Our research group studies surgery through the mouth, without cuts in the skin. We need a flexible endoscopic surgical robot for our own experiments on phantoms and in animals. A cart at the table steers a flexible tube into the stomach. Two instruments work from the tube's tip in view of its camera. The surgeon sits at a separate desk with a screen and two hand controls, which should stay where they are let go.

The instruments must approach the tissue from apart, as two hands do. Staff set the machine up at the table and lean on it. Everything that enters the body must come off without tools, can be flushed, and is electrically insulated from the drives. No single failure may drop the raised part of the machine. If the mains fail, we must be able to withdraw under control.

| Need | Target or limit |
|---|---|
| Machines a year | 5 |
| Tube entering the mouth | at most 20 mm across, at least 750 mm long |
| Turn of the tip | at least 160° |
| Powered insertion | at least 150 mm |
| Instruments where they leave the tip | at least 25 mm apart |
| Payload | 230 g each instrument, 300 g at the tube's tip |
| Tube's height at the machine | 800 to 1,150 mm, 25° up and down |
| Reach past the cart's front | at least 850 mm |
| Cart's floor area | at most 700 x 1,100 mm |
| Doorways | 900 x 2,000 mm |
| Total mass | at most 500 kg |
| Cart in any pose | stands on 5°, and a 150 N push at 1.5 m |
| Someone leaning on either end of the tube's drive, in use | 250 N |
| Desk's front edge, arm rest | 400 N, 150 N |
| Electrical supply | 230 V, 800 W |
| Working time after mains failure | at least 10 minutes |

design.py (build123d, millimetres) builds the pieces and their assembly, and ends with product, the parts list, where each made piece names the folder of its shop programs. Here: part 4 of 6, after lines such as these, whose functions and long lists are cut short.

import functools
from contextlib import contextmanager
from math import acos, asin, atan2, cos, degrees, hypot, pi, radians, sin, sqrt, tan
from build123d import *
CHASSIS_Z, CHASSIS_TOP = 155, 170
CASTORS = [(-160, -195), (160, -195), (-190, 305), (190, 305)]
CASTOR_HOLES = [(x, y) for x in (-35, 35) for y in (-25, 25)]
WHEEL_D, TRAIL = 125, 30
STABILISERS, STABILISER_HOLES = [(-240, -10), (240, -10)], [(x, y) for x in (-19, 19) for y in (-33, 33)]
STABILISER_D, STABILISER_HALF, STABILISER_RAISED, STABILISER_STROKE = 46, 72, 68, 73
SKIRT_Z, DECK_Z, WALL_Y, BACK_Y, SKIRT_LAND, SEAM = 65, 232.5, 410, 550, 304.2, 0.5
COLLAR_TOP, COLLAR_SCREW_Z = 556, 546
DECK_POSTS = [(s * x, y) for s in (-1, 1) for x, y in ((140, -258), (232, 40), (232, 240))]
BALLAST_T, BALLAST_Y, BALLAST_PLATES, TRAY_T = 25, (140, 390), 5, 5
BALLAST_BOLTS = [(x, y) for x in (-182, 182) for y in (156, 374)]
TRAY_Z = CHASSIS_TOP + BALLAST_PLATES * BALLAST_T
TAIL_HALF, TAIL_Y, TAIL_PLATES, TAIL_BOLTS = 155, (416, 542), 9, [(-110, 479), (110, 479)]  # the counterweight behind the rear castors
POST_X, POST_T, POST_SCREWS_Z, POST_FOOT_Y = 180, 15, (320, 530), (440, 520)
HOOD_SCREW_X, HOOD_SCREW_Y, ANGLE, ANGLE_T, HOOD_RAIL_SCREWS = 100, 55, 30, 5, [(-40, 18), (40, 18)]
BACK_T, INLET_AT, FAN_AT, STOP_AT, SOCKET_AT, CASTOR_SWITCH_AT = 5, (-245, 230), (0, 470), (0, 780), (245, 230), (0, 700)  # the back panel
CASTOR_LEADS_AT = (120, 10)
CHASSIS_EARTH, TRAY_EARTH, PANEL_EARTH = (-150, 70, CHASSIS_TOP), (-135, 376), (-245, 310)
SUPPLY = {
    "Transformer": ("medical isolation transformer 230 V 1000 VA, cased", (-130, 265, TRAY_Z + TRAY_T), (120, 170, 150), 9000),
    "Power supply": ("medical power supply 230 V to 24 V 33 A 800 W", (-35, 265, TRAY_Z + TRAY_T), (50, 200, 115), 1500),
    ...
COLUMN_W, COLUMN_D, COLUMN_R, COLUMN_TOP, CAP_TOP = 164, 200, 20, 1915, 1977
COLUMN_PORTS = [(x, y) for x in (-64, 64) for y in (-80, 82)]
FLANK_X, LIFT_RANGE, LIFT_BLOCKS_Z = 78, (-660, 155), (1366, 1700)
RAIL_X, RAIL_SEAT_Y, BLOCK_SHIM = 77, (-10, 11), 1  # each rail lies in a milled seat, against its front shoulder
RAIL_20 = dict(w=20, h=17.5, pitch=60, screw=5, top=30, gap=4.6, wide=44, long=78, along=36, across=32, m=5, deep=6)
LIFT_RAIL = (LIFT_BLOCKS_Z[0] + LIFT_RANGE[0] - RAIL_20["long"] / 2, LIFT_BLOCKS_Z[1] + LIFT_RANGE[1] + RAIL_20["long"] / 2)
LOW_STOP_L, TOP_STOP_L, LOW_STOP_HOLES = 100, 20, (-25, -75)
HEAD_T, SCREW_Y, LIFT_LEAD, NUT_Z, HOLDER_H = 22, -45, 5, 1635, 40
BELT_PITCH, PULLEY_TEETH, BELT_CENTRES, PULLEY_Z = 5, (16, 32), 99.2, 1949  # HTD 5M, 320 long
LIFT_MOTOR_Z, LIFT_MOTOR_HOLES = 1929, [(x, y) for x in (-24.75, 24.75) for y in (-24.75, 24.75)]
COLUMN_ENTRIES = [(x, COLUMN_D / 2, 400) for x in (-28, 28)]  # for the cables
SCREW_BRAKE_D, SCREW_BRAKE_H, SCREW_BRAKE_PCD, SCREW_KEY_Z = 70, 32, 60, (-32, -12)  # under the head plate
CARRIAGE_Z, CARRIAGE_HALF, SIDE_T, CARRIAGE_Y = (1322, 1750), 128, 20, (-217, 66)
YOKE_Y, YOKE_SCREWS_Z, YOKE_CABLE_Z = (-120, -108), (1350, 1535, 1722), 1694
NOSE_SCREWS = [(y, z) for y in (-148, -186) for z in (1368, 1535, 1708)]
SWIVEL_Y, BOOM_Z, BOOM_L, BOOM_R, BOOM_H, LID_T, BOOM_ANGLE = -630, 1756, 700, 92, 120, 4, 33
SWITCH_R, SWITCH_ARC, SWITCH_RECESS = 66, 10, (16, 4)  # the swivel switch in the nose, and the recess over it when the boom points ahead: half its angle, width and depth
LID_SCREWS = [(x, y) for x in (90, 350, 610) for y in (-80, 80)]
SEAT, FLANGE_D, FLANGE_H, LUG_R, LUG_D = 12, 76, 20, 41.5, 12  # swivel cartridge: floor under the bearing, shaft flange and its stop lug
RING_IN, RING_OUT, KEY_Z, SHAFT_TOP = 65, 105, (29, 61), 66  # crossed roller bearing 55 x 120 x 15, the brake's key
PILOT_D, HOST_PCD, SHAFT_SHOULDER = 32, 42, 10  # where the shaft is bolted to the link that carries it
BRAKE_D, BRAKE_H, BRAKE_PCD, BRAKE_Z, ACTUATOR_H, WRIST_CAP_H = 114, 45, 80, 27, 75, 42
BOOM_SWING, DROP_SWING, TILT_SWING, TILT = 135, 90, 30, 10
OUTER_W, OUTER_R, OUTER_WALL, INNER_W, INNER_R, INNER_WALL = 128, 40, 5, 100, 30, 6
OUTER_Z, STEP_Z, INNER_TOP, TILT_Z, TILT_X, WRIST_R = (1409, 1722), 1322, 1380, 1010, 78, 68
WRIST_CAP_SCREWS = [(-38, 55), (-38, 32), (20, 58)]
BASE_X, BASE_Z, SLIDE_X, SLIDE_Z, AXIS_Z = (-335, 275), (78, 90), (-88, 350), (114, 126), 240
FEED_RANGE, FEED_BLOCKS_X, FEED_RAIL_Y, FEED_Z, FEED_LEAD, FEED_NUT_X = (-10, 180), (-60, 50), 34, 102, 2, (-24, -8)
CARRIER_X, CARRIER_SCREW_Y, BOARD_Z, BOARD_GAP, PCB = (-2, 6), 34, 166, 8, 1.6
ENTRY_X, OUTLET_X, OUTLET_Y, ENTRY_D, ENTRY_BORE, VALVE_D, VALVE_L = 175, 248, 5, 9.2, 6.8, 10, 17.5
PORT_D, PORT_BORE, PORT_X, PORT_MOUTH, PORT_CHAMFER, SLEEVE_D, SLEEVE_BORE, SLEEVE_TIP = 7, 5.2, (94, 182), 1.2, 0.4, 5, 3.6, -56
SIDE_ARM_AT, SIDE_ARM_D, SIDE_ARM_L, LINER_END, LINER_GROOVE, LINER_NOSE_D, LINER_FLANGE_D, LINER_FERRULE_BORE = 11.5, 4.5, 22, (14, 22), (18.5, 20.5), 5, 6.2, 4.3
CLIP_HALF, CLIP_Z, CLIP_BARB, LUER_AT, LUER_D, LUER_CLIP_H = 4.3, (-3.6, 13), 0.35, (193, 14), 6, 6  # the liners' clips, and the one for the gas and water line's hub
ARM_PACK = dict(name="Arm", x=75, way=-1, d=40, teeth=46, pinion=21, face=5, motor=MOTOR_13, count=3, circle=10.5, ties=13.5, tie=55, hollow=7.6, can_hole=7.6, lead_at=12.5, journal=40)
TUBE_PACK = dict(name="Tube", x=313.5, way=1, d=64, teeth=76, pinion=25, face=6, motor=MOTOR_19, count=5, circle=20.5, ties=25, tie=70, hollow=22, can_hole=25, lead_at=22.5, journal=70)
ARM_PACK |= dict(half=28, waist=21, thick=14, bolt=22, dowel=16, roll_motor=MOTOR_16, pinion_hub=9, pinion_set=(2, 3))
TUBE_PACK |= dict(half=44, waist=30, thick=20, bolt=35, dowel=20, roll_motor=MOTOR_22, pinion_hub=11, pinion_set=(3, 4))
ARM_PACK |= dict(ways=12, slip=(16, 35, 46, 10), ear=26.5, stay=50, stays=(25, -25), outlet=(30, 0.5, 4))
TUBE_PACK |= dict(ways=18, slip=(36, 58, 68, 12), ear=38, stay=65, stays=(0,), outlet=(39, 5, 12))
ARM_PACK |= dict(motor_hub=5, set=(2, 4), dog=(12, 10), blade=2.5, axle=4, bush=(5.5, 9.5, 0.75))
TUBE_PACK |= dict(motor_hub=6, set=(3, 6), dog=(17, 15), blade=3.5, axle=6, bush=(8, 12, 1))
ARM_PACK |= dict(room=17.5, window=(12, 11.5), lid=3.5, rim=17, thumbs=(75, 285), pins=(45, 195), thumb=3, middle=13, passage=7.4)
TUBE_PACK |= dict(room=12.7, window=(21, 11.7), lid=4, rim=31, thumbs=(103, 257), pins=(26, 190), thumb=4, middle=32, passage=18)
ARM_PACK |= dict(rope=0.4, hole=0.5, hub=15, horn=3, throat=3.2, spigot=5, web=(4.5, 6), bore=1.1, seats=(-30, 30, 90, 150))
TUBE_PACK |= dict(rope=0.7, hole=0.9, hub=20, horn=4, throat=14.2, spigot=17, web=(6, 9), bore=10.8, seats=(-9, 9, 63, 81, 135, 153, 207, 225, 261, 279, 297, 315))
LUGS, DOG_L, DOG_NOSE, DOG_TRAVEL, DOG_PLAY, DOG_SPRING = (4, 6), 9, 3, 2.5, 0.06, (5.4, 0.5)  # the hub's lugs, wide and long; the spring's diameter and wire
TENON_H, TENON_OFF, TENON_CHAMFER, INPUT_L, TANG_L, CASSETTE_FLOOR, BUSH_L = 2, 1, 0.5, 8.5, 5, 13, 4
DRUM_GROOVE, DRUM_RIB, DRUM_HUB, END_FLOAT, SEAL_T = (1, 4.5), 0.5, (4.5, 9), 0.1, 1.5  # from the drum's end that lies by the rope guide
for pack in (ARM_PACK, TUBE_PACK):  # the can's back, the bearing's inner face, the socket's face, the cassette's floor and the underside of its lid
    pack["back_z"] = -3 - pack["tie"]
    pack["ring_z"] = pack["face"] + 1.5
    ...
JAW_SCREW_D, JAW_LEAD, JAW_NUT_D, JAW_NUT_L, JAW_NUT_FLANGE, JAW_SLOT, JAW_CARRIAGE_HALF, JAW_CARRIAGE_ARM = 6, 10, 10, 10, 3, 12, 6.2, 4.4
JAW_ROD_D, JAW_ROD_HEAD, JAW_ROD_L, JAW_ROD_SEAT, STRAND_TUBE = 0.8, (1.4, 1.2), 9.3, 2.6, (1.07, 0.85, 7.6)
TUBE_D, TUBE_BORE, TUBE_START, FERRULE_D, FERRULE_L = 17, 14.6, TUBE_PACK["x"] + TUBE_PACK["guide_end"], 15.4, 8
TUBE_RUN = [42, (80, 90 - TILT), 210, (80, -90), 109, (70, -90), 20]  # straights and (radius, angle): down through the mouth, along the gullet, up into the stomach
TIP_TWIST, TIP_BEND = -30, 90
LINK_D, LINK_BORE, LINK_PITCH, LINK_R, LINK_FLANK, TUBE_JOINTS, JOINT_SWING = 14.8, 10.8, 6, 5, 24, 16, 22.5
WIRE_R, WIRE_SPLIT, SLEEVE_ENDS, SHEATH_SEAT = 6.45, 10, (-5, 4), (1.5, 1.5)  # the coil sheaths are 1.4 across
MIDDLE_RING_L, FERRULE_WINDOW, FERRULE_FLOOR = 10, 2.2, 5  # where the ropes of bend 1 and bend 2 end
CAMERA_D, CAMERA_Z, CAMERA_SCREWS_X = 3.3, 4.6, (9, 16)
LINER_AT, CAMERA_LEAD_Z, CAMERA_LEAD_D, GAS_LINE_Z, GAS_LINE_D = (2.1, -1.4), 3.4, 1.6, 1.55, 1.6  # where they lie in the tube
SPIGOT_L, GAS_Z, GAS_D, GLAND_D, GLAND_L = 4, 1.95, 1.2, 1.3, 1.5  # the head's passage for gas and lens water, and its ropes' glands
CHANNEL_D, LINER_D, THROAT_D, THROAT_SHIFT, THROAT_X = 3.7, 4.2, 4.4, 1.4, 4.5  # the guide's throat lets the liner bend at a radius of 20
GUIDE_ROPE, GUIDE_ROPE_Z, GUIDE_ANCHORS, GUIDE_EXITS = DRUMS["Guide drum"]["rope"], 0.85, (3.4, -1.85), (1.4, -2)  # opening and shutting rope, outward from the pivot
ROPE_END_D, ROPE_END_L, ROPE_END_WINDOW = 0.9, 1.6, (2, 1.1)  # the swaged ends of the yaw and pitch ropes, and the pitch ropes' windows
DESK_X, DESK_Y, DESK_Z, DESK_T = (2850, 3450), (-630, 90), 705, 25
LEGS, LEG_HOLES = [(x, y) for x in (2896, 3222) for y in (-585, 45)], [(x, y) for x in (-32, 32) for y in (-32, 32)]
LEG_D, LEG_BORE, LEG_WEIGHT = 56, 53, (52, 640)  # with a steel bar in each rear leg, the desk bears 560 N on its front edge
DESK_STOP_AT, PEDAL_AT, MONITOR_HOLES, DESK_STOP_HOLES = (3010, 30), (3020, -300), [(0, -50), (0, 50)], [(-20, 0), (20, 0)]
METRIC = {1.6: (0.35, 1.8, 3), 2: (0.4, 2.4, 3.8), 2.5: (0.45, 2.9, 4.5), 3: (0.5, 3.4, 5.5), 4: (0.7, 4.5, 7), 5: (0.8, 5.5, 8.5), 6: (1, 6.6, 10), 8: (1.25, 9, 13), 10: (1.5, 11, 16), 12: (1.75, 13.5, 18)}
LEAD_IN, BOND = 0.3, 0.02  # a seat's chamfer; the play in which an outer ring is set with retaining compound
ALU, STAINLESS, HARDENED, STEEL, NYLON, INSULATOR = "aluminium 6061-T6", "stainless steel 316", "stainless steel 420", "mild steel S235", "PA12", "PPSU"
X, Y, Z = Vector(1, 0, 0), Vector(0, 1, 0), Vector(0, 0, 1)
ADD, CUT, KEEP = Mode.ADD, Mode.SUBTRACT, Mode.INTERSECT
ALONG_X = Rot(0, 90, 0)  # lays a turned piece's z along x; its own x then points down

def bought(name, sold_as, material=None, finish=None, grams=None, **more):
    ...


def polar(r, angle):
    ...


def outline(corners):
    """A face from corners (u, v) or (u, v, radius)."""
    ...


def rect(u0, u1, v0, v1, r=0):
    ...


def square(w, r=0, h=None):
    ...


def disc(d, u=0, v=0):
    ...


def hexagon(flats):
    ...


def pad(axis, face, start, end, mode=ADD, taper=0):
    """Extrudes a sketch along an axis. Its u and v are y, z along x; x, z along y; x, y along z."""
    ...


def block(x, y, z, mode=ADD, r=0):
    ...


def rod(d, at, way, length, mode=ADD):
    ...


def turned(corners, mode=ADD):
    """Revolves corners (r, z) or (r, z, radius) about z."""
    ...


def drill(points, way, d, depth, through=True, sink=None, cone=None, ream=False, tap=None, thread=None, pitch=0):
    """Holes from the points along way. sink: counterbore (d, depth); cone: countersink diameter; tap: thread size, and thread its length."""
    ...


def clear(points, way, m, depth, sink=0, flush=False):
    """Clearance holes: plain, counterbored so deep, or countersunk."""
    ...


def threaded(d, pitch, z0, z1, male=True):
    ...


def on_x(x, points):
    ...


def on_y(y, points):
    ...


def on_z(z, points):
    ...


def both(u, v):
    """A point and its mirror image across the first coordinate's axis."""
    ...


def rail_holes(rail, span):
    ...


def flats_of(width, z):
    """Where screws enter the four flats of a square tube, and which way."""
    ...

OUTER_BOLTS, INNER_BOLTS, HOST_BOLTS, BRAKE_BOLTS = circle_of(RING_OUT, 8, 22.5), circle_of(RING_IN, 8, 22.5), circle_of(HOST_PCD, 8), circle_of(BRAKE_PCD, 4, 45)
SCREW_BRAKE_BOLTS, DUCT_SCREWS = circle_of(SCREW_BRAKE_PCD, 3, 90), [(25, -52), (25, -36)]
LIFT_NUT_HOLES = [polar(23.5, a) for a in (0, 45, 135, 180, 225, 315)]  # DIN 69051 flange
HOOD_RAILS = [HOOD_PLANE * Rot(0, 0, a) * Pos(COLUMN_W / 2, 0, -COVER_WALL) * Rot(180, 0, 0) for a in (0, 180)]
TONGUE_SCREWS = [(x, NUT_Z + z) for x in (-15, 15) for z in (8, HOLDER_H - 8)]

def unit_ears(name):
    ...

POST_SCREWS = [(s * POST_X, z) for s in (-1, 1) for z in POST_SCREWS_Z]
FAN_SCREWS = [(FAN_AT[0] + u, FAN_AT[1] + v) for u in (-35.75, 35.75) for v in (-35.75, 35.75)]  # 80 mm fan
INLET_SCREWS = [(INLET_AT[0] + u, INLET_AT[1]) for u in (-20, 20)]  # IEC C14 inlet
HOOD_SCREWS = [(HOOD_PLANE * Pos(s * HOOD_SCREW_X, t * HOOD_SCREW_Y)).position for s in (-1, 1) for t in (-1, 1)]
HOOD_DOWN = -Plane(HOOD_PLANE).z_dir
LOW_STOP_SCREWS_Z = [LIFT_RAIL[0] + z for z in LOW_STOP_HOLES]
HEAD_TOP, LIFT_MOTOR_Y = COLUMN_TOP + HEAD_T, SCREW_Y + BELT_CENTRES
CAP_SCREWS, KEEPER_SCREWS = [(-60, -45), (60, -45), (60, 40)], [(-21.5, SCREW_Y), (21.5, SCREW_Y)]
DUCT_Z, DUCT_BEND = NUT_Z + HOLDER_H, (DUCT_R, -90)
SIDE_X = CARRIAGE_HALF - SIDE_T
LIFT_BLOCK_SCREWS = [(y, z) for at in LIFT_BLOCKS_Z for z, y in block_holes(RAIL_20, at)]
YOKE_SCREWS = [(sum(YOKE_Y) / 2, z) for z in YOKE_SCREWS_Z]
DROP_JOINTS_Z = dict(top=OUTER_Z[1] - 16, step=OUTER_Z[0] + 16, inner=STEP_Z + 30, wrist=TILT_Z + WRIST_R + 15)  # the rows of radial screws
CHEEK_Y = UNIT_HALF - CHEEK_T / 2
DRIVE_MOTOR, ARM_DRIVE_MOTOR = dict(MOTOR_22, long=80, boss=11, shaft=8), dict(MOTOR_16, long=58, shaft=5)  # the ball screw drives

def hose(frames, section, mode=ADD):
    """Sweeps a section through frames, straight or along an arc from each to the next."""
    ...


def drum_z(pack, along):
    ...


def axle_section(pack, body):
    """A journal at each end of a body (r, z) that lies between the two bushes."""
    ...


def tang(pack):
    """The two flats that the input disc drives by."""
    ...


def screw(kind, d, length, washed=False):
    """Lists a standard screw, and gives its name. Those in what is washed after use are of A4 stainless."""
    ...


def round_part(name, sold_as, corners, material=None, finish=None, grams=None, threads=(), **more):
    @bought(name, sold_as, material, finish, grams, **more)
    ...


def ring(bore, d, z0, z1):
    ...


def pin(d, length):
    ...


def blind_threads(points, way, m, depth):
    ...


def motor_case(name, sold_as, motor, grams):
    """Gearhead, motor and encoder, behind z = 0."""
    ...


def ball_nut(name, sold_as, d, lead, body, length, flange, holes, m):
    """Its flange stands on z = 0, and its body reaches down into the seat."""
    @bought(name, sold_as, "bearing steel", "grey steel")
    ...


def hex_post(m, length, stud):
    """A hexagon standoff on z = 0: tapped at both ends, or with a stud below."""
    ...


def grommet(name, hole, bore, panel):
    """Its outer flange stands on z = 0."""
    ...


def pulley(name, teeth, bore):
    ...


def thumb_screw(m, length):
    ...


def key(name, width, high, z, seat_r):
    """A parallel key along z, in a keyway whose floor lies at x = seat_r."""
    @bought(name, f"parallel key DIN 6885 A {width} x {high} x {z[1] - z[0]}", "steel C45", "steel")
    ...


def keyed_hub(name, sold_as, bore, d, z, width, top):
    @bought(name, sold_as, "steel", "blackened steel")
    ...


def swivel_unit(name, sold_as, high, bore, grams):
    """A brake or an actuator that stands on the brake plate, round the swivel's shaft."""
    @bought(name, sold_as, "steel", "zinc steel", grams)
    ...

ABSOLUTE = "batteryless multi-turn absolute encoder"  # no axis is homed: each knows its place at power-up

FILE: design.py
FEED_UNIT = f"servo motor 22 mm with ball screw 8 x 2, 24 V 25 W, 190 N, brake, {ABSOLUTE}"
ARM_FEED_UNIT = f"servo motor 16 mm with ball screw 5 x 2, 24 V 8 W, 50 N, {ABSOLUTE}"
FEED_SCREW_L, STAGE_SCREW_L = 330, 136
LIFT_SCREW, LIFT_SERVO = "ball screw and nut 20 x 5, thread 915 long, 15.2 kN", f"servo motor 60 mm, 24 V 200 W, 0.64 N m, brake, {ABSOLUTE}"
motor_case("Feed motor", FEED_UNIT, DRIVE_MOTOR, 170)
motor_case("Stage motor", ARM_FEED_UNIT, ARM_DRIVE_MOTOR, 60)
round_part("Feed screw", FEED_UNIT, ring(0, 8, -8, FEED_SCREW_L), "bearing steel", "bright steel", threads=[(8, FEED_LEAD, 22, FEED_SCREW_L)])
round_part("Stage screw", ARM_FEED_UNIT, ring(0, 5, -8, STAGE_SCREW_L), "bearing steel", "bright steel", threads=[(5, FEED_LEAD, 10, STAGE_SCREW_L)])
ball_nut("Feed nut", FEED_UNIT, 8, FEED_LEAD, 16, 16, (square(19, 5, 30), 4), both(0, 11.5), 3)
ball_nut("Stage nut", ARM_FEED_UNIT, 5, FEED_LEAD, 10, 12, (square(12, 3, 22), 3), both(0, 8), 2)
ball_nut("Lift nut", LIFT_SCREW, 20, LIFT_LEAD, 36, 41, (disc(58) & square(60, 0, 44), 10), LIFT_NUT_HOLES, 6)
for sizes in (("Grommet 24", 24, 19, 6), ("Chassis grommet", 14, 10, 15), ("Base grommet", 14, 8, 12)):
    grommet(*sizes)
for post in ((5, 60, 10), (3, BOARD_GAP, 6), (3, 6, 4), (3, ARM_PACK["tie"], 0), (3, TUBE_PACK["tie"], 0), (3, ARM_PACK["stay"], 6), (3, TUBE_PACK["stay"], 6)):
    hex_post(*post)
PULLEY_R = [pulley("Motor pulley", PULLEY_TEETH[0], 11), pulley("Screw pulley", PULLEY_TEETH[1], 12)]
round_part("Lock nut M15", "shaft lock nut KM, M15 x 1", [(7.5, 0), (10.5, 0), (12.5, 1.2), (12.5, 5), (7.5, 5)], "steel", "blackened steel", threads=[(15, 1, 0, 5, False)])
round_part("Keeper washer", "large washer ISO 7093 M4", ring(4.3, 12, 0, 1), "steel", "zinc steel")
round_part("Earth washer", "serrated lock washer DIN 6798 A 4.3", ring(4.3, 8, 0, 0.5), "steel", "zinc steel")
round_part("Shim", "shim ring DIN 988 6 x 9 x 2.5", ring(6.1, 9, 0, 2.5), "steel", "steel")
round_part("Panel nut", "panel nut M22 x 1", ring(22, 28, 0, 4), "PA6", "black plastic", threads=[(22, 1, 0, 4, False)])
round_part("Stop button", "emergency stop button 22 mm, two break contacts 24 V 6 A", [(0, -40), (11, -40), (11, 0), (15, 0), (15, 8), (9, 8), (9, 16), (20, 16), (20, 24, 6), (0, 28)], "PA6", "#c81e1e plastic", threads=[(22, 1, -12, 0)])
round_part("Release button", "push button 22 mm, recessed in a guard collar, make contact 24 V 6 A", [(0, -24), (11, -24), (11, 0), (14, 0), (13, 8), (10, 8), (10, 2), (0, 2)], "PA6", "#a9abab plastic", threads=[(22, 1, -12, 0)])
round_part("Jog switch", "four-way jog switch 22 mm, flat, 24 V 0.1 A", [(0, -24), (11, -24), (11, 0), (13, 0), (12, 2), (9, 2), (9, 3), (0, 2)], "PA6", "#a9abab plastic", threads=[(22, 1, -12, 0)])

round_part("Castor switch", "selector switch 22 mm, lock and free, 24 V 6 A", [(0, -36), (11, -36), (11, 0), (15, 0), (15, 6), (9, 8), (8, 20, 2), (0, 20)], "PA6", "black plastic", threads=[(22, 1, -12, 0)])
round_part("Camera socket", "push-pull socket M8 x 0.75, 6 poles, insulating shell, with its sealed plug", [(0, -12), (4, -12), (4, 0), (5, 0), (5, 2), (4.2, 2), (4.2, 14), (2, 20), (0, 20)], "PPSU", "black plastic", 5, threads=[(8, 0.75, -12, 0)])
round_part("Socket nut", "panel nut M8 x 0.75", ring(8, 11, 0, 2), "PA6", "black plastic", threads=[(8, 0.75, 0, 2, False)])
round_part("Drag washer", "felt washer 33 x 40 x 1.2", ring(33, 40, 0, 1.2), "felt", "black felt")
round_part("Roll washer", "felt washer 8 x 15 x 1.2", ring(8, 15, 0, 1.2), "felt", "black felt")
round_part("Swivel switch", "inductive proximity switch M8 x 1, 30 long, 3 mm on any metal, 24 V, break contact", [(0, -25), (3.5, -25), (4, -24.5), (4, 4.5), (3.5, 5), (0, 5)], "stainless steel", "steel", 12, threads=[(8, 1, -24, 4)])
round_part("Console socket", "circular connector 22 mm, 19 poles, with its plug", [(0, -22), (11, -22), (11, 0), (14, 0), (14, 4), (11, 4), (11, 30), (6, 42), (0, 42)], "PA6", "black plastic", threads=[(22, 1, -12, 0)])
round_part("Luer hub", "female Luer lock hub for 1.6 mm tube", [(GAS_LINE_D / 2 + 0.02, -11), (1.6, -11), (3.8, -4.5), (3.8, -3.2), (LUER_D / 2, -3.2), (LUER_D / 2, 3.2), (3.8, 3.2), (3.8, 4.2), (3.25, 4.2), (3.25, 12), (3.9, 12), (3.9, 14), (2.15, 14), (1.9, 5), (GAS_LINE_D / 2 + 0.02, 4)], "PPSU", "#e8e4dc plastic")
round_part("Rope gland", "silicone tube 0.5 x 1.5, cut 1.5 long", ring(GUIDE_ROPE, GLAND_D + 0.2, 0, GLAND_L), "silicone", "white silicone")
round_part("Sheath ferrule", "end ferrule for a 1 mm coil sheath, with a 1.25 mm stem", [(0.5, -1.5), (0.9, -1.5), (0.9, 0), (GLAND_D / 2 - BOND, 0), (GLAND_D / 2 - BOND, GLAND_L), (0.3, GLAND_L), (0.3, -0.3), (0.5, -0.3)], STAINLESS, "stainless steel")
round_part("Strand tube", "hypodermic tube 19 gauge, thin wall, cut to length", ring(STRAND_TUBE[1], STRAND_TUBE[0], 0, STRAND_TUBE[2]), STAINLESS, "stainless steel")
round_part("Jaw rod", "swage terminal with head and long shank for 0.5 mm strand", [(0, -JAW_ROD_L), (JAW_ROD_D / 2, -JAW_ROD_L), (JAW_ROD_D / 2, 0), (JAW_ROD_HEAD[0] / 2, 0), (JAW_ROD_HEAD[0] / 2, JAW_ROD_HEAD[1], 0.4), (0, JAW_ROD_HEAD[1])], STAINLESS, "stainless steel")
round_part("Boot", "strain relief boot for 17 mm tube, with a bead", [(10.1, 0), (13, 0), (13, 10), (9.6, 36), (TUBE_D / 2, 36), (TUBE_D / 2, 10), (10.8, 10), (10.8, 3), (10.1, 2.8)], "silicone", "#e8e4dc silicone")
round_part("Camera", "endoscope camera module 3.3 mm, HD, with LED ring 3.3 V 0.3 W", [(0, -26), (CAMERA_D / 2, -26), (CAMERA_D / 2, 0), (1.1, 0), (1, 0.2), (0, 0.35)], "stainless steel", "#3c3f55 plastic")
for pack in (ARM_PACK, TUBE_PACK):
    bore, (outside, flange_d, flange_t) = pack["axle"], pack["bush"]
    round_part(f"Bush {bore}", f"flanged plain bush {bore} x {outside} x {BUSH_L}, flange {flange_d}, solid PEEK bearing grade, before it is pressed in",
               [(bore / 2, flange_t - BUSH_L), (outside / 2 + 0.02, flange_t - BUSH_L), (outside / 2 + 0.02, 0), (flange_d / 2, 0), (flange_d / 2, flange_t), (bore / 2, flange_t)], "PEEK", "#b9a98c plastic")
round_part("Insert", "INSERT M3x4", ring(3, 4, -4, 0))
round_part("Pivot magnet", "MAGNET 6x2.5", ring(0, 6, 0, 2.5))
round_part("Lever magnet", "MAGNET 3x2", ring(0, 3, 0, 2))
round_part("Pivot encoder", "on-axis magnetic encoder module 22 mm, 5 V, 14 bit", ring(0, 21.9, 0, 2.5), "FR4", "#4d3b2e plastic")
SHAFT_ENCODER = "absolute shaft encoder 16 mm with two ball bearings, 5 V"
round_part("Shaft encoder", SHAFT_ENCODER, [(0, 20), (7.5, 20), (7.99, 19.5), (7.99, 0), (3.01, 0), (3.01, 14), (0, 14)], "stainless steel", "steel", 12)
round_part("Leg foot", "levelling foot for a 56 mm table leg", [(0, 0), (29, 0), (31, 2), (31, 48), (27.96, 48), (27.96, 8), (0, 8)], "PP", "black plastic")


@bought("Cable gland", "nylon gland M12 x 1.5 without lock nut, for cables of 3.5 to 7 mm", "PA6", "light grey plastic", 4)
def make_cable_gland():
    with BuildPart() as part:
        turned([(0, -7), (6, -7), (6, 0), (7.5, 0), (7.5, 1), (6.2, 1), (6.2, 6), (7.2, 6), (7.2, 21, 3), (0, 21)])
        pad("z", hexagon(15), 1, 5)
        pad("z", hexagon(15), 6, 13.5)
        pad("z", disc(6), -7, 21, CUT)
        threaded(12, 1.5, -7, 0)
    return part.part


@bought("Channel valve", "slit valve cartridge 10 mm for a 3.4 mm instrument, with a socket at each end and a Luer side arm", "silicone", "white silicone")
def make_channel_valve():  # the port and the liner's ferrule each stretch their socket; suction is drawn by the side arm, ahead of the slit
    r, port, nose, arm = VALVE_D / 2 + 0.15, PORT_D / 2 - 0.1, LINER_NOSE_D / 2 - 0.2, (0, 0, SIDE_ARM_AT)
    with BuildPart() as part:
        turned([(port, 0), (r, 0), (r, VALVE_L - 0.5), (r - 0.35, VALVE_L), (nose + 0.3, VALVE_L), (nose, VALVE_L - 0.5), (nose, 8), (1.4, 8), (1.4, 7), (port, 7)])
        for d, first, last, mode in ((SIDE_ARM_D, 4, SIDE_ARM_L, ADD), (6.5, SIDE_ARM_L, SIDE_ARM_L + 7, ADD), (7.8, SIDE_ARM_L + 7, SIDE_ARM_L + 9, ADD), (2.5, 0, SIDE_ARM_L + 9, CUT), (4.2, SIDE_ARM_L + 1, SIDE_ARM_L + 9, CUT)):
            rod(d, Vector(arm) - X * first, -X, last - first, mode)
    return part.part


@bought("Lens nozzle", "endoscope air and water nozzle 1.2 mm", STAINLESS, "stainless steel")
def make_lens_nozzle():  # its hood turns the jet across the lens
    with BuildPart() as part:
        turned([(0.4, -3), (GAS_D / 2 - BOND, -3), (GAS_D / 2 - BOND, 0), (0.8, 0), (0.8, 0.6, 0.3), (0, 0.6), (0, 0.4), (0.4, 0.4)])
        block((-1, 0), (-0.4, 0.4), (0.05, 0.4), CUT)
    return part.part


@bought("Rope end", "ball-and-shank swage terminal 0.9 mm for 0.4 mm rope", STAINLESS, "stainless steel")
def make_rope_end():
    with BuildPart() as part:
        with Locations((0, 0, 0.4)):
            Sphere(ROPE_END_D / 2)
        pad("z", disc(ROPE_END_D - 0.2), 0.4, ROPE_END_L)
        pad("z", disc(ARM_PACK["rope"] + 0.02), -1, ROPE_END_L, CUT)
    return part.part


@bought("Rear seal", "two-part medical silicone, poured", "silicone", "white silicone")
def make_rear_seal():  # shuts the overtube's inside off from its flushed cassette; the greased ropes slide in it
    y, z = LINER_AT
    ways = [disc(LINER_D + 0.1, -z, s * y) for s in (-1, 1)] + [disc(CAMERA_LEAD_D + 0.1, -CAMERA_LEAD_Z), disc(GAS_LINE_D + 0.1, -GAS_LINE_Z)]
    web = TUBE_PACK["mouth"] + TUBE_PACK["web"][0]
    with BuildPart() as part:
        pad("z", disc(TUBE_PACK["throat"]) - ways - [disc(TUBE_PACK["rope"], *polar(WIRE_R, a)) for a in TUBE_PACK["seats"]], web - SEAL_T, web)
    return part.part


JAW_UNIT = f"high-helix lead screw {JAW_SCREW_D} x {JAW_LEAD}, stainless, ends machined, with its polymer nut; not self-locking"


@bought("Jaw screw", JAW_UNIT, STAINLESS, "stainless steel")
def make_jaw_screw():
    ends = [drum_z(ARM_PACK, along) for along in (0, ARM_PACK["drum_l"])]
    with BuildPart() as part:
        turned(axle_section(ARM_PACK, [(JAW_SCREW_D / 2, z) for z in ends]))
        tang(ARM_PACK)
        threaded(JAW_SCREW_D, JAW_LEAD, *ends)
    return part.part


@bought("Jaw nut", JAW_UNIT, "PEEK", "#b9a98c plastic")
def make_jaw_nut():
    with BuildPart() as part:
        pad("z", square(JAW_NUT_D + 0.4, 2, JAW_SLOT - DOG_PLAY), 0, JAW_NUT_FLANGE)
        pad("z", disc(JAW_NUT_D + 0.04), JAW_NUT_FLANGE, JAW_NUT_L)
        pad("z", disc(JAW_SCREW_D), 0, JAW_NUT_L, CUT)
        threaded(JAW_SCREW_D, JAW_LEAD, 0, JAW_NUT_L, False)
    return part.part


@bought("Rope screw", "set screw with long dog point ISO 4028 M2 x 3, stainless A4", STAINLESS, "stainless steel")
def make_rope_screw():
    with BuildPart() as part:
        turned([(0, 0), (0.5, 0), (0.5, 1), (1, 1.25), (1, 3), (0, 3)])
        pad("z", hexagon(0.9), 2.2, 3, CUT)
        threaded(2, METRIC[2][0], 1.25, 3)
    return part.part


@bought("Drag screw", "set screw M3 x 8 with nylon tip", "steel", "blackened steel")
def make_drag_screw():  # z = 0 is its tip
    with BuildPart() as part:
        turned([(0, 0), (0.9, 0), (0.9, 1), (1.5, 1.3), (1.5, 8), (0, 8)])
        pad("z", hexagon(1.5), 6, 8, CUT)
        threaded(3, METRIC[3][0], 1.3, 8)
    return part.part


@bought("Earth lug", "crimp ring terminal M4 for the earth wire, 2.5 mm2", "copper", "tin")
def make_earth_lug():
    with BuildPart() as part:
        pad("z", disc(8.5) + rect(0, 10, -2, 2) - disc(4.3), 0, 0.8)
        rod(4.4, (9, 0, 2.2), X, 8)
    return part.part


@bought("Encoder shaft", SHAFT_ENCODER, "stainless steel", "steel")
def make_encoder_shaft():
    with BuildPart() as part:
        pad("z", disc(5.98), -18, 14)
        block((2.5, 4), (-4, 4), (-18, -7), CUT)
    return part.part


@bought("Lift screw", LIFT_SCREW, "bearing steel", "bright steel")
def make_lift_screw():  # z = 0 is its shoulder under the bearing
    with BuildPart() as part:
        turned([(0, -960), (10, -960), (10, 0), (7.5, 0), (7.5, 25), (5.99, 25), (5.99, 48), (0, 48)])
        block((5.5, 7), (-7, 7), (27, 48), CUT)
        pad("x", rect(-3, 3, *SCREW_KEY_Z, 3), 6.5, 11, CUT)
        threaded(20, LIFT_LEAD, -960, -45)
        threaded(15, 1, 15, 25)
    return part.part


SCREW_BRAKE = f"spring-applied disc brake 3 N m, 24 V 0.5 A, bore 20, {SCREW_BRAKE_D} x {SCREW_BRAKE_H}, with encoder"
keyed_hub("Screw brake hub", SCREW_BRAKE, 20, 34, (3, 29), 6, 12.8)
key("Screw key", 6, 6, SCREW_KEY_Z, 6.5)


@bought("Screw brake", SCREW_BRAKE, "steel", "zinc steel", 600)
def make_screw_brake():
    with BuildPart() as part:
        turned([(13.5, 0), (SCREW_BRAKE_D / 2, 0), (SCREW_BRAKE_D / 2, SCREW_BRAKE_H), (11, SCREW_BRAKE_H), (11, 29.5), (17, 29.5), (17, 2.5), (13.5, 2.5)])
        clear(on_z(0, SCREW_BRAKE_BOLTS), Z, 4, SCREW_BRAKE_H)
    return part.part


@bought("Lift motor", LIFT_SERVO, "steel", "black paint", 1400)
def make_lift_motor():
    with BuildPart() as part:
        pad("z", square(60, 5), -120, 0)
        pad("z", disc(56), -140, -120)
        pad("z", disc(49.98), 0, 3)
        pad("z", disc(11.04), -20, 3, CUT)
        blind_threads(on_z(0, LIFT_MOTOR_HOLES), -Z, 5, 10)
    return part.part


@bought("Lift motor shaft", LIFT_SERVO, "steel", "steel")
def make_lift_motor_shaft():
    with BuildPart() as part:
        pad("z", disc(10.98), -20, 40)
        block((5, 7), (-7, 7), (18, 40), CUT)
    return part.part


@bought("Lift belt", "timing belt HTD 320-5M-9", "rubber", "black rubber")
def make_lift_belt():  # about the screw's axis
    small, large = PULLEY_R
    a = degrees(asin((large - small) / BELT_CENTRES))

    def loop(more):
        at = lambda r, y, angle: Vector(*polar(r + more, angle)) + Y * y
        ends = [at(large, 0, 180 - a), at(large, 0, 270), at(large, 0, a), at(small, BELT_CENTRES, a), at(small, BELT_CENTRES, 90), at(small, BELT_CENTRES, 180 - a)]
        return Face(Wire([Edge.make_three_point_arc(*ends[:3]), Edge.make_line(*ends[2:4]), Edge.make_three_point_arc(*ends[3:]), Edge.make_line(ends[5], ends[0])]))
    with BuildPart() as part:
        pad("z", loop(2.2) - loop(0), 10, 19)
    return part.part


CROSSED_ROLLER = "crossed roller ring RU85, 55 x 120 x 15, inner ring tapped M5, static 29.5 kN"
swivel_unit("Brake", f"spring-applied tooth brake 150 N m, 24 V 1.5 A, bore 28, {BRAKE_D} x {BRAKE_H}", BRAKE_H, 32, 2000)
swivel_unit("Tilt actuator", f"hollow-shaft servo actuator {BRAKE_D} x {ACTUATOR_H}, strain wave 160:1, 24 V 60 W, 60 N m, peak 150 N m, brake 240 N m, CAN drive, {ABSOLUTE}", ACTUATOR_H, 18, 2900)
key("Key", 8, 7, KEY_Z, 10)


@bought("Swivel outer ring", CROSSED_ROLLER, "bearing steel", "ground steel", 631)
def make_swivel_outer_ring():
    with BuildPart() as part:
        turned(ring(85.1, 120, 0, 15))
        clear(on_z(15, OUTER_BOLTS), -Z, 5, 15, 5.4)
    return part.part


@bought("Swivel inner ring", CROSSED_ROLLER, "bearing steel", "ground steel", 369)
def make_swivel_inner_ring():
    with BuildPart() as part:
        turned([(27.5, 0, 0.6), (38.5, 0), (38.5, 0.3), (42.5, 0.3), (42.5, 14.7), (38.5, 14.7), (38.5, 15), (27.5, 15)])
        blind_threads(on_z(0, INNER_BOLTS), Z, 5, 15)
    return part.part


CASTOR = "twin-wheel medical castor 125, plate 90 x 70, electric total lock 24 V 0.5 A that stays set without power, 200 kg rolling, 400 kg standing"


@bought("Castor plate", CASTOR, "steel", "zinc steel", 300)
def make_castor_plate():
    with BuildPart() as part:
        block((-45, 45), (-35, 35), (-5, 0), r=8)
        pad("z", disc(24), -30, -5)
        clear(on_z(0, CASTOR_HOLES), -Z, 8, 5)
    return part.part


@bought("Castor body", CASTOR, "PA6", "#b9b7b2 plastic", 450)
def make_castor_body():
    axle = WHEEL_D / 2 - CHASSIS_Z
    with BuildPart() as part:
        pad("z", disc(52), -27, -5.1)
        pad("x", outline([(-26, -20), (-26, axle - 22, 24), (TRAIL + 40, axle - 22, 24), (TRAIL + 40, -45, 24), (26, -20)]), -19, 19)
        pad("z", disc(24.06), -30.1, 0, CUT)
        pad("x", disc(12.06, TRAIL, axle), -20, 20, CUT)
    return part.part


@bought("Castor wheels", CASTOR, "PA6", "#dedad4 plastic", 700)
def make_castor_wheels():
    r = WHEEL_D / 2
    side = [(6, 19.2), (22, 19.2), (22, 26), (r, 26, 7), (r, 53, 7), (r - 12, 53), (r - 13, 51), (0, 55)]
    with BuildPart() as part:
        turned(side + [(c[0], -c[1], *c[2:]) for c in side[::-1]])
    return part.part


STABILISER = f"electric cylinder (linear actuator) 24 V 2 A with foot pad, stroke {STABILISER_STROKE}, 1500 N, self-locking to 6000 N, with floor and end switches"
RAM_D, PISTON_D, PISTON_Z = 28, 34, (31, 46)  # raised, from the chassis's underside


@bought("Stabiliser case", STABILISER, "aluminium", "black paint", 1100)
def make_stabiliser_case():  # its flange bears on the chassis from below, and its motor hangs inboard
    with BuildPart() as part:
        pad("z", rect(-62, 28, -42, 42, 8), -8, 0)
        pad("z", disc(STABILISER_D), -STABILISER_HALF, STABILISER_HALF)
        pad("z", disc(36, -42), -STABILISER_HALF, -8)
        pad("z", disc(RAM_D + 0.1), -STABILISER_HALF, 0, CUT)
        pad("z", disc(PISTON_D + 0.1), PISTON_Z[0] - STABILISER_STROKE, PISTON_Z[1], CUT)
        clear(on_z(0, STABILISER_HOLES), -Z, 6, 8)
    return part.part


@bought("Stabiliser ram", STABILISER, "steel", "blackened steel", 600)
def make_stabiliser_ram():
    sole, (low, top) = STABILISER_RAISED - CHASSIS_Z, PISTON_Z
    with BuildPart() as part:
        turned([(0, sole), (28, sole, 2), (28, sole + 8, 2), (RAM_D / 2, sole + 12), (RAM_D / 2, low), (PISTON_D / 2, low), (PISTON_D / 2, top), (0, top)])
    return part.part


@bought("Mains inlet", "IEC C14 inlet with switch and two fuses, 250 V 6.3 A", "PA6", "black plastic", 40)
def make_mains_inlet():
    with BuildPart() as part:
        pad("z", square(50, 6, 56), 0, 3)
        pad("z", square(28, 2, 48), -32, 0)
        pad("z", rect(-12, 12, -21, -4, 3), -13, 3, CUT)
        pad("z", rect(-9, 9, 8, 21, 1), 3, 7)
        clear([(-20, 0, 3), (20, 0, 3)], -Z, 3, 3)
    return part.part


@bought("Fan", "fan 80 x 25, 24 V 2 W", "PBT", "black plastic", 85)
def make_fan():
    with BuildPart() as part:
        pad("z", square(80, 4) - disc(76) + disc(32) + square(78, 0, 5) + square(5, 0, 78), 0, 25)
        clear([(u - FAN_AT[0], v - FAN_AT[1], 25) for u, v in FAN_SCREWS], -Z, 4, 25)
    return part.part


def tube_frames(step=1000):
    """Frames along the insertion tube, in the drive unit's coordinates, at most step degrees apart in a bend."""
    frames = [Pos(TUBE_START, 0, AXIS_Z)]
    for run in TUBE_RUN:
        if isinstance(run, tuple):
            r, angle = run[0] * (1 if run[1] > 0 else -1), run[1]
            count = int(abs(angle) // step) + 1
            frames += [frames[-1] * Pos(0, 0, -r) * Rot(0, angle * k / count, 0) * Pos(0, 0, r) for k in range(1, count + 1)]
        else:
            frames.append(frames[-1] * Pos(run))
    return frames


@bought("Insertion tube", "endoscope insertion tube 17 mm, spiral band, braid and jacket, with ferrule", "TPU", "black rubber", 95)
def make_insertion_tube():
    frames = tube_frames()
    with BuildPart() as part:
        hose(frames, disc(TUBE_D) - disc(TUBE_BORE))
        add(frames[-1] * Solid.extrude(Plane.YZ * (disc(FERRULE_D) - disc(TUBE_BORE)), X * FERRULE_L))
    return part.part


def link_length(k):
    return MIDDLE_RING_L if k == TUBE_JOINTS // 2 - 1 else LINK_PITCH


def tube_chain():
    """Each rolling joint's pivot, and the frame of the link after it, from the base ring's crest."""
    frame, chain = Location(), []
    for k in range(TUBE_JOINTS):
        pivot = frame * Pos(-LINK_R)
        angle = 4 * TIP_BEND / TUBE_JOINTS if k >= TUBE_JOINTS / 2 and k % 2 == 0 else 0
        chain.append((pivot, pivot * Rot(0, angle, 0) * Pos(LINK_R), angle))
        frame = chain[-1][1] * Pos(link_length(k))
    return chain


def plain_box(name, sold_as, size, material, finish, grams=None, r=0):
    @bought(name, sold_as, material, finish, grams)
    def make_plain_box():
        with BuildPart() as part:
            pad("z", square(size[0], r, size[1]), 0, size[2])
        return part.part


plain_box("Magnetic scale", "magnetic scale tape 8 x 1.5, 170 long", (170, 8, 1.5), "steel", "blackened steel")
plain_box("Read head", "linear magnetic read head 5 V, 10 micron", (16, 8, 8), "PA6", "black plastic")
plain_box("Hall sensor", "linear Hall sensor module 5 V", (7, 5, 1.5), "FR4", "green plastic")


@bought("Desk leg", "steel table leg 56 x 672 with top plate", "steel", "#c3c6d8 paint")
def make_desk_leg():
    top = DESK_Z - DESK_T
    with BuildPart() as part:
        turned(ring(LEG_BORE, LEG_D, 8, top - 3))
        pad("z", square(82, 8), top - 3, top)
        clear([(0, 0, top)], -Z, 5, 3, flush=True)
        drill(on_z(top - 3, LEG_HOLES), Z, 4.5, 3, cone=8)
    return part.part


@bought("Monitor", "medical monitor 34 inch with stand, 24 V DC 45 W", "ABS", "#1c1c1e plastic", 6500)
def make_monitor():
    with BuildPart() as part:
        turned([(0, 0), (78, 0), (78, 50, 10), (46, 54), (46, 110), (0, 110)])
        block((-42, -12), (-35, 35), (100, 300), r=8)
        pad("x", rect(-405, 405, 125, 415, 6), -14, 14)
        pad("x", rect(-393, 393, 141, 403), 12, 14, CUT)
        blind_threads(on_z(0, MONITOR_HOLES), Z, 5, 12)
    return part.part


@bought("Desk stop", "emergency stop station, two break contacts 24 V 6 A", "ABS", "#d9b81c plastic", 180)
def make_desk_stop():
    with BuildPart() as part:
        pad("z", square(66, 6), 0, 48)
        turned([(0, 48), (10, 48), (10, 60), (20, 60), (20, 68, 6), (0, 72)])
        blind_threads(on_z(0, DESK_STOP_HOLES), Z, 5, 12)
    return part.part


@bought("Foot switch", "medical foot switch 24 V 1 A", "ABS", "#3a3a3c plastic", 400)
def make_foot_switch():
    with BuildPart() as part:
        pad("y", outline([(-60, 0), (60, 0), (60, 16, 5), (-60, 40, 8)]), -42, 42)
    return part.part

# ---------------------------------------------------------------- assembly: every copy, in the order in which it is fitted
PLACES, BODIES, ORDER = {}, {"frame": []}, [[]]
JOINS, JOINTS, STOPS, COUPLES, DRIVES, SPRINGS, CABLES, TOOLS = ([] for _ in range(8))


def facing(point, way, x=None):
    return Plane(Vector(point), x_dir=x, z_dir=way).location


def triple(vector):
    return [round(v, 4) for v in vector]


class Link:
    """A body, and the frame in which its pieces are drawn."""

    def __init__(self, body, frame=Location()):
        self.body, self.frame = body, frame
        BODIES.setdefault(body, [])

    def at(self, place, body=None):
        return Link(body or self.body, self.frame * place)

    def point(self, point):
        return triple((self.frame * Pos(Vector(point))).position)

    def way(self, way):
        return triple((Rot(self.frame.orientation) * Pos(Vector(way).normalized())).position)

    def copy(self, name, place=Location()):
        PLACES.setdefault(name, []).append(self.frame * place)
        BODIES[self.body].append(copy := f"{name}-{len(PLACES[name])}")
        return copy

    def step(self, copies, come, travel):
        """come: the side that they come from, or several moves from their place outward."""
        path = {"path": [triple(Vector(self.way(move)) * move.length) for move in come]} if isinstance(come, list) else {"from": self.way(come), "travel": travel}
        ORDER[-1].append({"put": copies, **(path if ORDER[-1] else {})})
        return copies

    def put(self, name, come=Z, travel=40, place=Location(), **joins):
        copy = self.step([self.copy(name, place)], come, travel)[0]
        JOINS.extend([copy, other, kind] for kind, other in joins.items())
        return copy

    def puts(self, name, places, come, travel=20, **joins):
        copies = self.step([self.copy(name, place) for place in places], come, travel)
        JOINS.extend([copy, other, kind] for copy in copies for kind, other in joins.items())
        return copies

    def screws(self, kind, d, length, points, way, *onward, washed=False):
        """onward: where they come from, if there is no room straight behind them."""
        return self.puts(screw(kind, d, length, washed), [facing(p, -way) for p in points], [-way * (length + 1), *onward] if onward else -way, length + 1)

    def thumb_screws(self, m, length, points, way):
        return self.puts(thumb_screw(m, length), [facing(p, -way) for p in points], -way, length + 1)

    def set_screw(self, d, length, tip, way, washed=False):
        return self.screws("set", d, length, [Vector(tip) - way * length], way, washed=washed)[0]

    def pins(self, d, length, points, way, into):
        """Dowel pins, m6 in reamed holes, set with retaining compound."""
        return self.puts(pin(d, length), [facing(p, way) for p in points], way, length + 1, glue=into)

    def joint(self, name, kind, on, point, axis, span=None, **more):
        JOINTS.append({"name": name, "type": kind, "on": on.body, "moves": self.body, "at": self.point(point), "axis": self.way(axis), **({"range": span} if span else {}), **more})

    def station(self, point, way):
        return [self.body, self.point(point), self.way(way)]

    @contextmanager
    def aside(self, name, come, travel=60):
        ORDER.append([])
        yield
        steps = ORDER.pop()
        ORDER[-1].append({"group": name, "steps": steps})
        self.step([f"@{name}"], come, travel)


def stops(joint, span, *pairs):
    STOPS.extend({"joint": joint, "at": at, "between": pair} for at, pair in zip(span, pairs))


def drive(joint, by, rated, peak, speed, **more):
    DRIVES.append({"joint": joint, "by": list(by), "rated": rated, "peak": peak, "speed": speed, **more})


def pulled(joint, by, ratio):
    COUPLES.append({"follows": joint, "drive": by, "ratio": round(ratio, 4), "cable": True})


def cable(d, finish, *stations):
    CABLES.append({"d": d, "finish": finish, "through": list(stations)})


def fit_bearing(code, house, housing, shaft, place, come, travel=25):
    """Both rings go into the housing's seat; place is in the housing's frame. Gives the inner ring."""
    outer, inner = house.copy(f"Bearing {code} outer", place), Link(shaft.body, house.frame).copy(f"Bearing {code} inner", place)
    house.step([outer, inner], come, travel)
    JOINS.append([outer, housing, "glue"])
    return inner


def fit_motor(name, motor, link, rotor, length, grip, turn=0, shaft=None):
    """A motor from behind its plate, on link's z, and its two screws from the front. Gives case and shaft."""
    pair = link.step([link.copy(name), rotor.copy(shaft or f"{name} shaft", Rot(0, 0, turn))], -Z, FEED_SCREW_L + 5 if shaft else motor["out"] + 5)
    link.screws("cap", motor["m"], length, on_z(grip, both(0, motor["apart"] / 2)), -Z)
    return pair


def fit_rail(name, rail, span, link, length):
    copy = link.put(f"{name} rail", Z, 30)
    link.screws("cap", rail["screw"], length, [(x, 0, rail["h"] - rail["screw"] - 0.5) for x in rail_holes(rail, span)], -Z)
    return copy


# Each lug's place; its wire leaves along x
EARTH_STUDS = [Pos(CHASSIS_EARTH) * Rot(0, 0, 90), Pos(*TRAY_EARTH, TRAY_Z + TRAY_T), facing((PANEL_EARTH[0], BACK_Y - BACK_T, PANEL_EARTH[1]), -Y, -Z)]


def fit_earth(stud):
    """The washer's teeth bite through the paint."""
    stud.put("Earth washer", Z, 10)
    stud.put("Earth lug", Z, 10, Pos(0, 0, 0.5))
    stud.screws("button", 4, 6, [(0, 0, 1.3)], -Z)


def fit_switch(panel, name, point, out, thick):
    panel.put(name, out, 45, facing(point, out))
    panel.put("Panel nut", -out, 45, facing(Vector(point) - out * thick, -out))

def build_base(cart):
    chassis = cart.put("Chassis")
    cart.put("Chassis grommet", Z, 20, Pos(*CASTOR_LEADS_AT, CHASSIS_TOP), snap=chassis)
    for k, at in enumerate(CASTORS, 1):
        plate = cart.at(Pos(*at, CHASSIS_Z))
        fork, wheels = plate.at(Location(), f"castor {k}"), plate.at(Pos(0, TRAIL, WHEEL_D / 2 - CHASSIS_Z) * ALONG_X, f"wheels {k}")
        plate.step([plate.copy("Castor plate"), fork.copy("Castor body"), wheels.copy("Castor wheels")], -Z, 40)
        fork.joint(f"castor {k} swivel", "hinge", plate, (0, 0, -5), Z)
        wheels.joint(f"castor {k} wheels", "hinge", fork, (0, 0, 0), Z)
        for u, v in CASTOR_HOLES:
            plate.screws("hex", 8, 16, [(u, v, -5)], Z, X * u, -Z * 130)
    for k, (x, y) in enumerate(STABILISERS, 1):
        case = cart.at(Pos(x, y, CHASSIS_Z) * Rot(0, 0, 180 * (x < 0)))
        ram = case.at(Location(), f"stabiliser {k}")
        pair = case.step([case.copy("Stabiliser case"), ram.copy("Stabiliser ram")], -Z, STABILISER_HALF + 5)
        case.screws("cap", 6, 20, on_z(-8, STABILISER_HOLES), Z)
        ram.joint(f"stabiliser {k}", "slide", case, (0, 0, -STABILISER_HALF + 15), -Z, (0, STABILISER_STROKE))
        stops(f"stabiliser {k}", (0, STABILISER_STROKE), pair[::-1], pair[::-1])
        drive(f"stabiliser {k}", pair, 1500, 1500, 15, brake=True)
    fit_earth(cart.at(EARTH_STUDS[0]))
    with cart.aside("column", Z, 40):
        column = cart.put("Column")
        cart.puts("Grommet 24", [facing(p, Y) for p in COLUMN_ENTRIES], Y, 12, snap=column)
    cart.screws("cap", 12, 40, on_z(CHASSIS_Z, COLUMN_PORTS), Z)
    for k in range(BALLAST_PLATES):
        cart.put("Ballast plate", place=Pos(0, 0, CHASSIS_TOP + k * BALLAST_T))
    cart.put("Electronics tray", place=Pos(0, 0, TRAY_Z))
    cart.screws("cap", 10, BALLAST_PLATES * BALLAST_T + TRAY_T + 10, on_z(TRAY_Z + TRAY_T, BALLAST_BOLTS), -Z)
    fit_earth(cart.at(EARTH_STUDS[1]))
    for k in range(TAIL_PLATES):
        cart.put("Tail weight", place=Pos(0, 0, CHASSIS_TOP + k * BALLAST_T))
    cart.screws("cap", 12, TAIL_PLATES * BALLAST_T + 15, on_z(CHASSIS_TOP + TAIL_PLATES * BALLAST_T, TAIL_BOLTS), -Z)
    cart.put("Rear cover", Y, 150)
    cart.puts("Rear post", [Pos(s * POST_X) for s in (-1, 1)], Y, 150)
    cart.screws("cap", 8, 30, [(s * POST_X, y, CHASSIS_Z) for s in (-1, 1) for y in POST_FOOT_Y], Z)
    cart.screws("button", 5, 12, on_y(WALL_Y, POST_SCREWS), Y)
    for name, (_, at, _, _) in SUPPLY.items():
        cart.put(name, place=Pos(at))
        cart.screws("button", 4, 6, on_z(at[2] + 2, unit_ears(name)), -Z)
    with cart.aside("back panel", Y, 80):
        cart.put("Back panel")
        cart.put("Mains inlet", Y, 40, facing((INLET_AT[0], BACK_Y, INLET_AT[1]), Y, X))
        cart.screws("button", 3, 8, on_y(BACK_Y + 3, INLET_SCREWS), -Y)
        fit_earth(cart.at(EARTH_STUDS[2]))
        cart.put("Fan", -Y, 20, facing((FAN_AT[0], BACK_Y - BACK_T, FAN_AT[1]), -Y, X))
        cart.screws("cap", 4, 30, on_y(BACK_Y - BACK_T - 25, FAN_SCREWS), Y)
        for name, (x, z) in (("Stop button", STOP_AT), ("Console socket", SOCKET_AT), ("Castor switch", CASTOR_SWITCH_AT)):
            fit_switch(cart, name, (x, BACK_Y, z), Y, BACK_T)
    cart.screws("button", 5, 12, on_y(BACK_Y, POST_SCREWS), -Y)
    cart.puts("Standoff M5x60", [Pos(*p, CHASSIS_TOP) for p in DECK_POSTS], Z)
    cart.put("Skirt", Z, 1865)
    cart.screws("button", 5, 10, on_z(DECK_Z, DECK_POSTS), -Z)
    for place in HOOD_RAILS:
        rail = cart.at(place)
        rail.put("Hood rail", X, 20)
        rail.screws("button", 5, 10, on_x(ANGLE_T, HOOD_RAIL_SCREWS), -X)
    cart.put("Hood", Z, 1715)
    cart.screws("button", 5, 8, HOOD_SCREWS, HOOD_DOWN)
    cart.put("Column collar", Z, 1465)
    cart.screws("cap", 4, 12, [(x, COLUMN_D / 2 + 6, COLLAR_SCREW_Z) for x in (-40, 40)], -Y, Y * 28, Z * 1415)


def build_lift(cart, lift):
    """Two brakes hold the carriage, each by itself: the motor's, and one keyed to the screw. The second closes when its encoder and the motor's disagree."""
    spindle, rotor = cart.at(Pos(0, SCREW_Y, HEAD_TOP - 16), "lift screw"), cart.at(Pos(0, LIFT_MOTOR_Y, LIFT_MOTOR_Z), "lift rotor")
    blocks, ends = [], []
    for s in (-1, 1):
        side = cart.at(facing((s * RAIL_X, 0, 0), s * X, Z))
        fit_rail("Lift", RAIL_20, LIFT_RAIL, side, 20)
        blocks += [Link(lift.body, side.frame).put("Lift block", X, COLUMN_TOP + 45 - z, Pos(z)) for z in LIFT_BLOCKS_Z]
        flank = cart.at(Rot(0, 0, 90 - 90 * s) * Pos(RAIL_X))
        ends += [flank.put("Lower stop", X, 20, Pos(0, 0, LIFT_RAIL[0])), flank.put("Upper stop", X, 20, Pos(0, 0, LIFT_RAIL[1] + TOP_STOP_L))]
        flank.screws("flush", 6, 30, [(20, 0, z) for z in (*LOW_STOP_SCREWS_Z, LIFT_RAIL[1] + TOP_STOP_L / 2)], -X)
    with cart.aside("lift cartridge", Z, 975):
        ball_screw = spindle.step([spindle.copy("Lift screw"), lift.copy("Lift nut", Pos(0, SCREW_Y, NUT_Z) * Rot(180, 0, 0))], Z, 0)
        lift.put("Nut holder", Z, 345)
        lift.screws("cap", 6, 20, [(x, SCREW_Y + y, NUT_Z - 10) for x, y in LIFT_NUT_HOLES], Z)
        lift.put("Cable duct")
        lift.screws("cap", 4, 12, on_z(DUCT_Z + 4, DUCT_SCREWS), -Z)
        spindle.put("Screw key", X, 10, press=ball_screw[0])
        with cart.aside("head plate", Z, 100):
            head = cart.put("Head plate")
            under = Pos(0, SCREW_Y, COLUMN_TOP - SCREW_BRAKE_H)
            cart.step([cart.copy("Screw brake", under), Link(spindle.body).copy("Screw brake hub", under)], -Z, 10)
            cart.screws("cap", 4, 40, [(under * Pos(p)).position for p in SCREW_BRAKE_BOLTS], Z)
            JOINS.append([fit_bearing("3202", cart, head, spindle, spindle.frame, Z), ball_screw[0], "press"])
            cart.puts("Keeper washer", [Pos(*p, HEAD_TOP) for p in KEEPER_SCREWS], Z)
            cart.screws("button", 4, 8, on_z(HEAD_TOP + 1, KEEPER_SCREWS), -Z)
            servo = rotor.step([Link(cart.body, rotor.frame).copy("Lift motor"), rotor.copy("Lift motor shaft")], -Z, 60)
            cart.screws("cap", 5, 16, [(x, LIFT_MOTOR_Y + y, HEAD_TOP) for x, y in LIFT_MOTOR_HOLES], -Z)
        spindle.put("Lock nut M15", Z, 40, Pos(0, 0, 16))
        pulleys = []
        for link, name, flat in ((spindle, "Screw pulley", 5.5), (rotor, "Motor pulley", 5)):
            z = PULLEY_Z - link.frame.position.Z
            pulleys.append(link.put(name, Z, 25, Pos(0, 0, z)))
            link.set_screw(4, 5, (flat, 0, z + 4), -X)
        ORDER[-1].append({"put": [belt := cart.copy("Lift belt", Pos(0, SCREW_Y, PULLEY_Z))], "in_place": "wound"})  # laid over the flanges with the motor slid forward
    cart.screws("cap", 10, 40, on_z(HEAD_TOP, COLUMN_PORTS), -Z)
    cart.put("Column cap", Z, 45)
    cart.screws("cap", 4, 40, on_z(HEAD_TOP + 32, CAP_SCREWS), -Z)
    lift.put("Yoke", -Y)
    lift.screws("cap", 6, 20, on_y(YOKE_Y[0], TONGUE_SCREWS), Y)
    for s, name in ((-1, "Left side plate"), (1, "Right side plate")):
        lift.puts("Block shim", [facing((s * (SIDE_X - BLOCK_SHIM), 0, z), s * X, Z) for z in LIFT_BLOCKS_Z], s * X)
        lift.put(name, s * X)
        lift.screws("cap", 5, 16, on_x(s * (CARRIAGE_HALF - 10), LIFT_BLOCK_SCREWS), -s * X)
        lift.screws("cap", 6, 25, on_x(s * (CARRIAGE_HALF - 7), YOKE_SCREWS), -s * X)
    lift.put("Nose", -Y, 110)
    for s in (-1, 1):
        lift.screws("cap", 8, 25, on_x(s * (CARRIAGE_HALF - 9), NOSE_SCREWS), -s * X)
    lift.put("Swivel switch", Z, 30, Pos(0, SWIVEL_Y + SWITCH_R, CARRIAGE_Z[1]))
    lift.joint("lift", "slide", cart, (RAIL_X + 15, 0, LIFT_BLOCKS_Z[1]), Z, LIFT_RANGE)
    stops("lift", LIFT_RANGE, (blocks[0], ends[0]), (blocks[1], ends[1]))
    spindle.joint("lift screw", "hinge", cart, (0, 0, 8), Z)
    rotor.joint("lift rotor", "hinge", cart, (0, 0, 0), Z)
    COUPLES.append({"follows": "lift screw", "drive": "lift", "ratio": -360 / LIFT_LEAD, "between": ball_screw, "unit": True})
    COUPLES.append({"follows": "lift rotor", "drive": "lift screw", "between": pulleys[::-1], "belt": belt})
    drive("lift", servo, 1400, 1780, 30, brake=True)  # 0.64 N m x 2 x 2 pi x 0.9 / 5 mm at 11 A; the drive is set to 14 A at most


def fit_cartridge(name, house, shaft):
    """The shaft is screwed to the bearing's inner ring from below, and both go in from the open side of the housing."""
    with shaft.aside(f"{name} cartridge", Z, 150):
        copy = shaft.put("Swivel shaft")
        house.step([house.copy("Swivel outer ring"), shaft.copy("Swivel inner ring")], Z, 70)
        shaft.screws("cap", 5, 25, on_z(6 - FLANGE_H, INNER_BOLTS), Z)
    return copy


def fit_swivel(name, house, shaft, lug_and_housing, span, shaft_moves=True, driven=False):
    """Bolts the shaft to the link that carries it, and shuts the cartridge with a brake or an actuator."""
    unit, high = ("Tilt actuator", ACTUATOR_H) if driven else ("Brake", BRAKE_H)
    shaft.screws("cap", 6, 40, on_z(SHAFT_SHOULDER, HOST_BOLTS), -Z)
    house.put("Brake plate", Z, 100)
    house.screws("cap", 5, 30, on_z(21, OUTER_BOLTS), -Z)
    shaft.put("Key", [X * 8, Z * 130], press=lug_and_housing[0])
    pair = house.step([house.copy(unit, Pos(0, 0, BRAKE_Z)), shaft.copy(f"{unit} hub", Pos(0, 0, BRAKE_Z))], Z, 90)
    house.screws("cap", 6, high + 10, on_z(BRAKE_Z + high, BRAKE_BOLTS), -Z)
    moves, on = (shaft, house) if shaft_moves else (house, shaft)
    moves.joint(name, "hinge", on, (0, 0, 7.5), Z, span, **({} if driven else {"holds_by": pair}))
    stops(name, span, lug_and_housing, lug_and_housing)
    return pair


def build_arm(lift, boom, drop, unit):
    """The two upright swivels carry no weight moment, and are set by hand. The tilt does, so it is never let go: it is driven."""
    first, second = boom.at(Pos(0, 0, SEAT)), boom.at(Pos(BOOM_L, 0, SEAT))
    nose_shaft = lift.at(Pos(0, SWIVEL_Y, BOOM_Z + SEAT) * Rot(0, 0, -90))
    drop_shaft = drop.at(Pos(0, 0, BOOM_Z + SEAT) * Rot(0, 0, 180))
    wrist = drop.at(Pos(0, 0, TILT_Z))
    barrel = wrist.at(facing((TILT_X, SEAT - INNER_W / 2, 0), Y, X))
    with boom.aside("boom", Z, 30):
        casting = boom.put("Boom")
        lugs = [fit_cartridge("boom", first, nose_shaft), fit_cartridge("drop", second, drop_shaft)]
    fit_swivel("boom swivel", first, nose_shaft, (lugs[0], casting), (-90 - BOOM_SWING - BOOM_ANGLE, BOOM_SWING - 90 - BOOM_ANGLE), False)
    with drop.aside("drop tube", -Z, 30):
        drop.put("Drop flange")
        for name, row, length in (("Outer tube", "top", 16), ("Step collar", "step", 16), ("Inner tube", "inner", 20)):
            drop.put(name, -Z, 65)
            for point, way in flats_of(OUTER_W, DROP_JOINTS_Z[row]):
                drop.screws("flush", 6, length, [point], way)
        housing = wrist.put("Wrist", -Z, 35)
        for point, way in flats_of(INNER_W, DROP_JOINTS_Z["wrist"]):
            if way.Y > -0.5:
                drop.screws("flush", 6, 16, [point], way)
    fit_swivel("drop swivel", second, drop_shaft, (lugs[1], casting), (-DROP_SWING, DROP_SWING))
    boom.put("Boom lid")
    boom.screws("flush", 4, 12, on_z(BOOM_H + LID_T, LID_SCREWS), -Z)
    tilt_shaft = barrel.at(Rot(0, 0, TILT), unit.body)
    lug = fit_cartridge("tilt", barrel, tilt_shaft)
    unit.put("Cheek", -Y, 20, Pos(0, CHEEK_Y))
    actuator = fit_swivel("tilt", barrel, tilt_shaft, (lug, housing), (-TILT_SWING - TILT, TILT_SWING - TILT), driven=True)
    drive("tilt", actuator, 60, 150, 10, brake=True)
    wrist.put("Wrist cap", Y, 30)
    wrist.screws("cap", 4, 16, on_y(INNER_W / 2 + 8, WRIST_CAP_SCREWS), -Y)
    return first, second, wrist, barrel
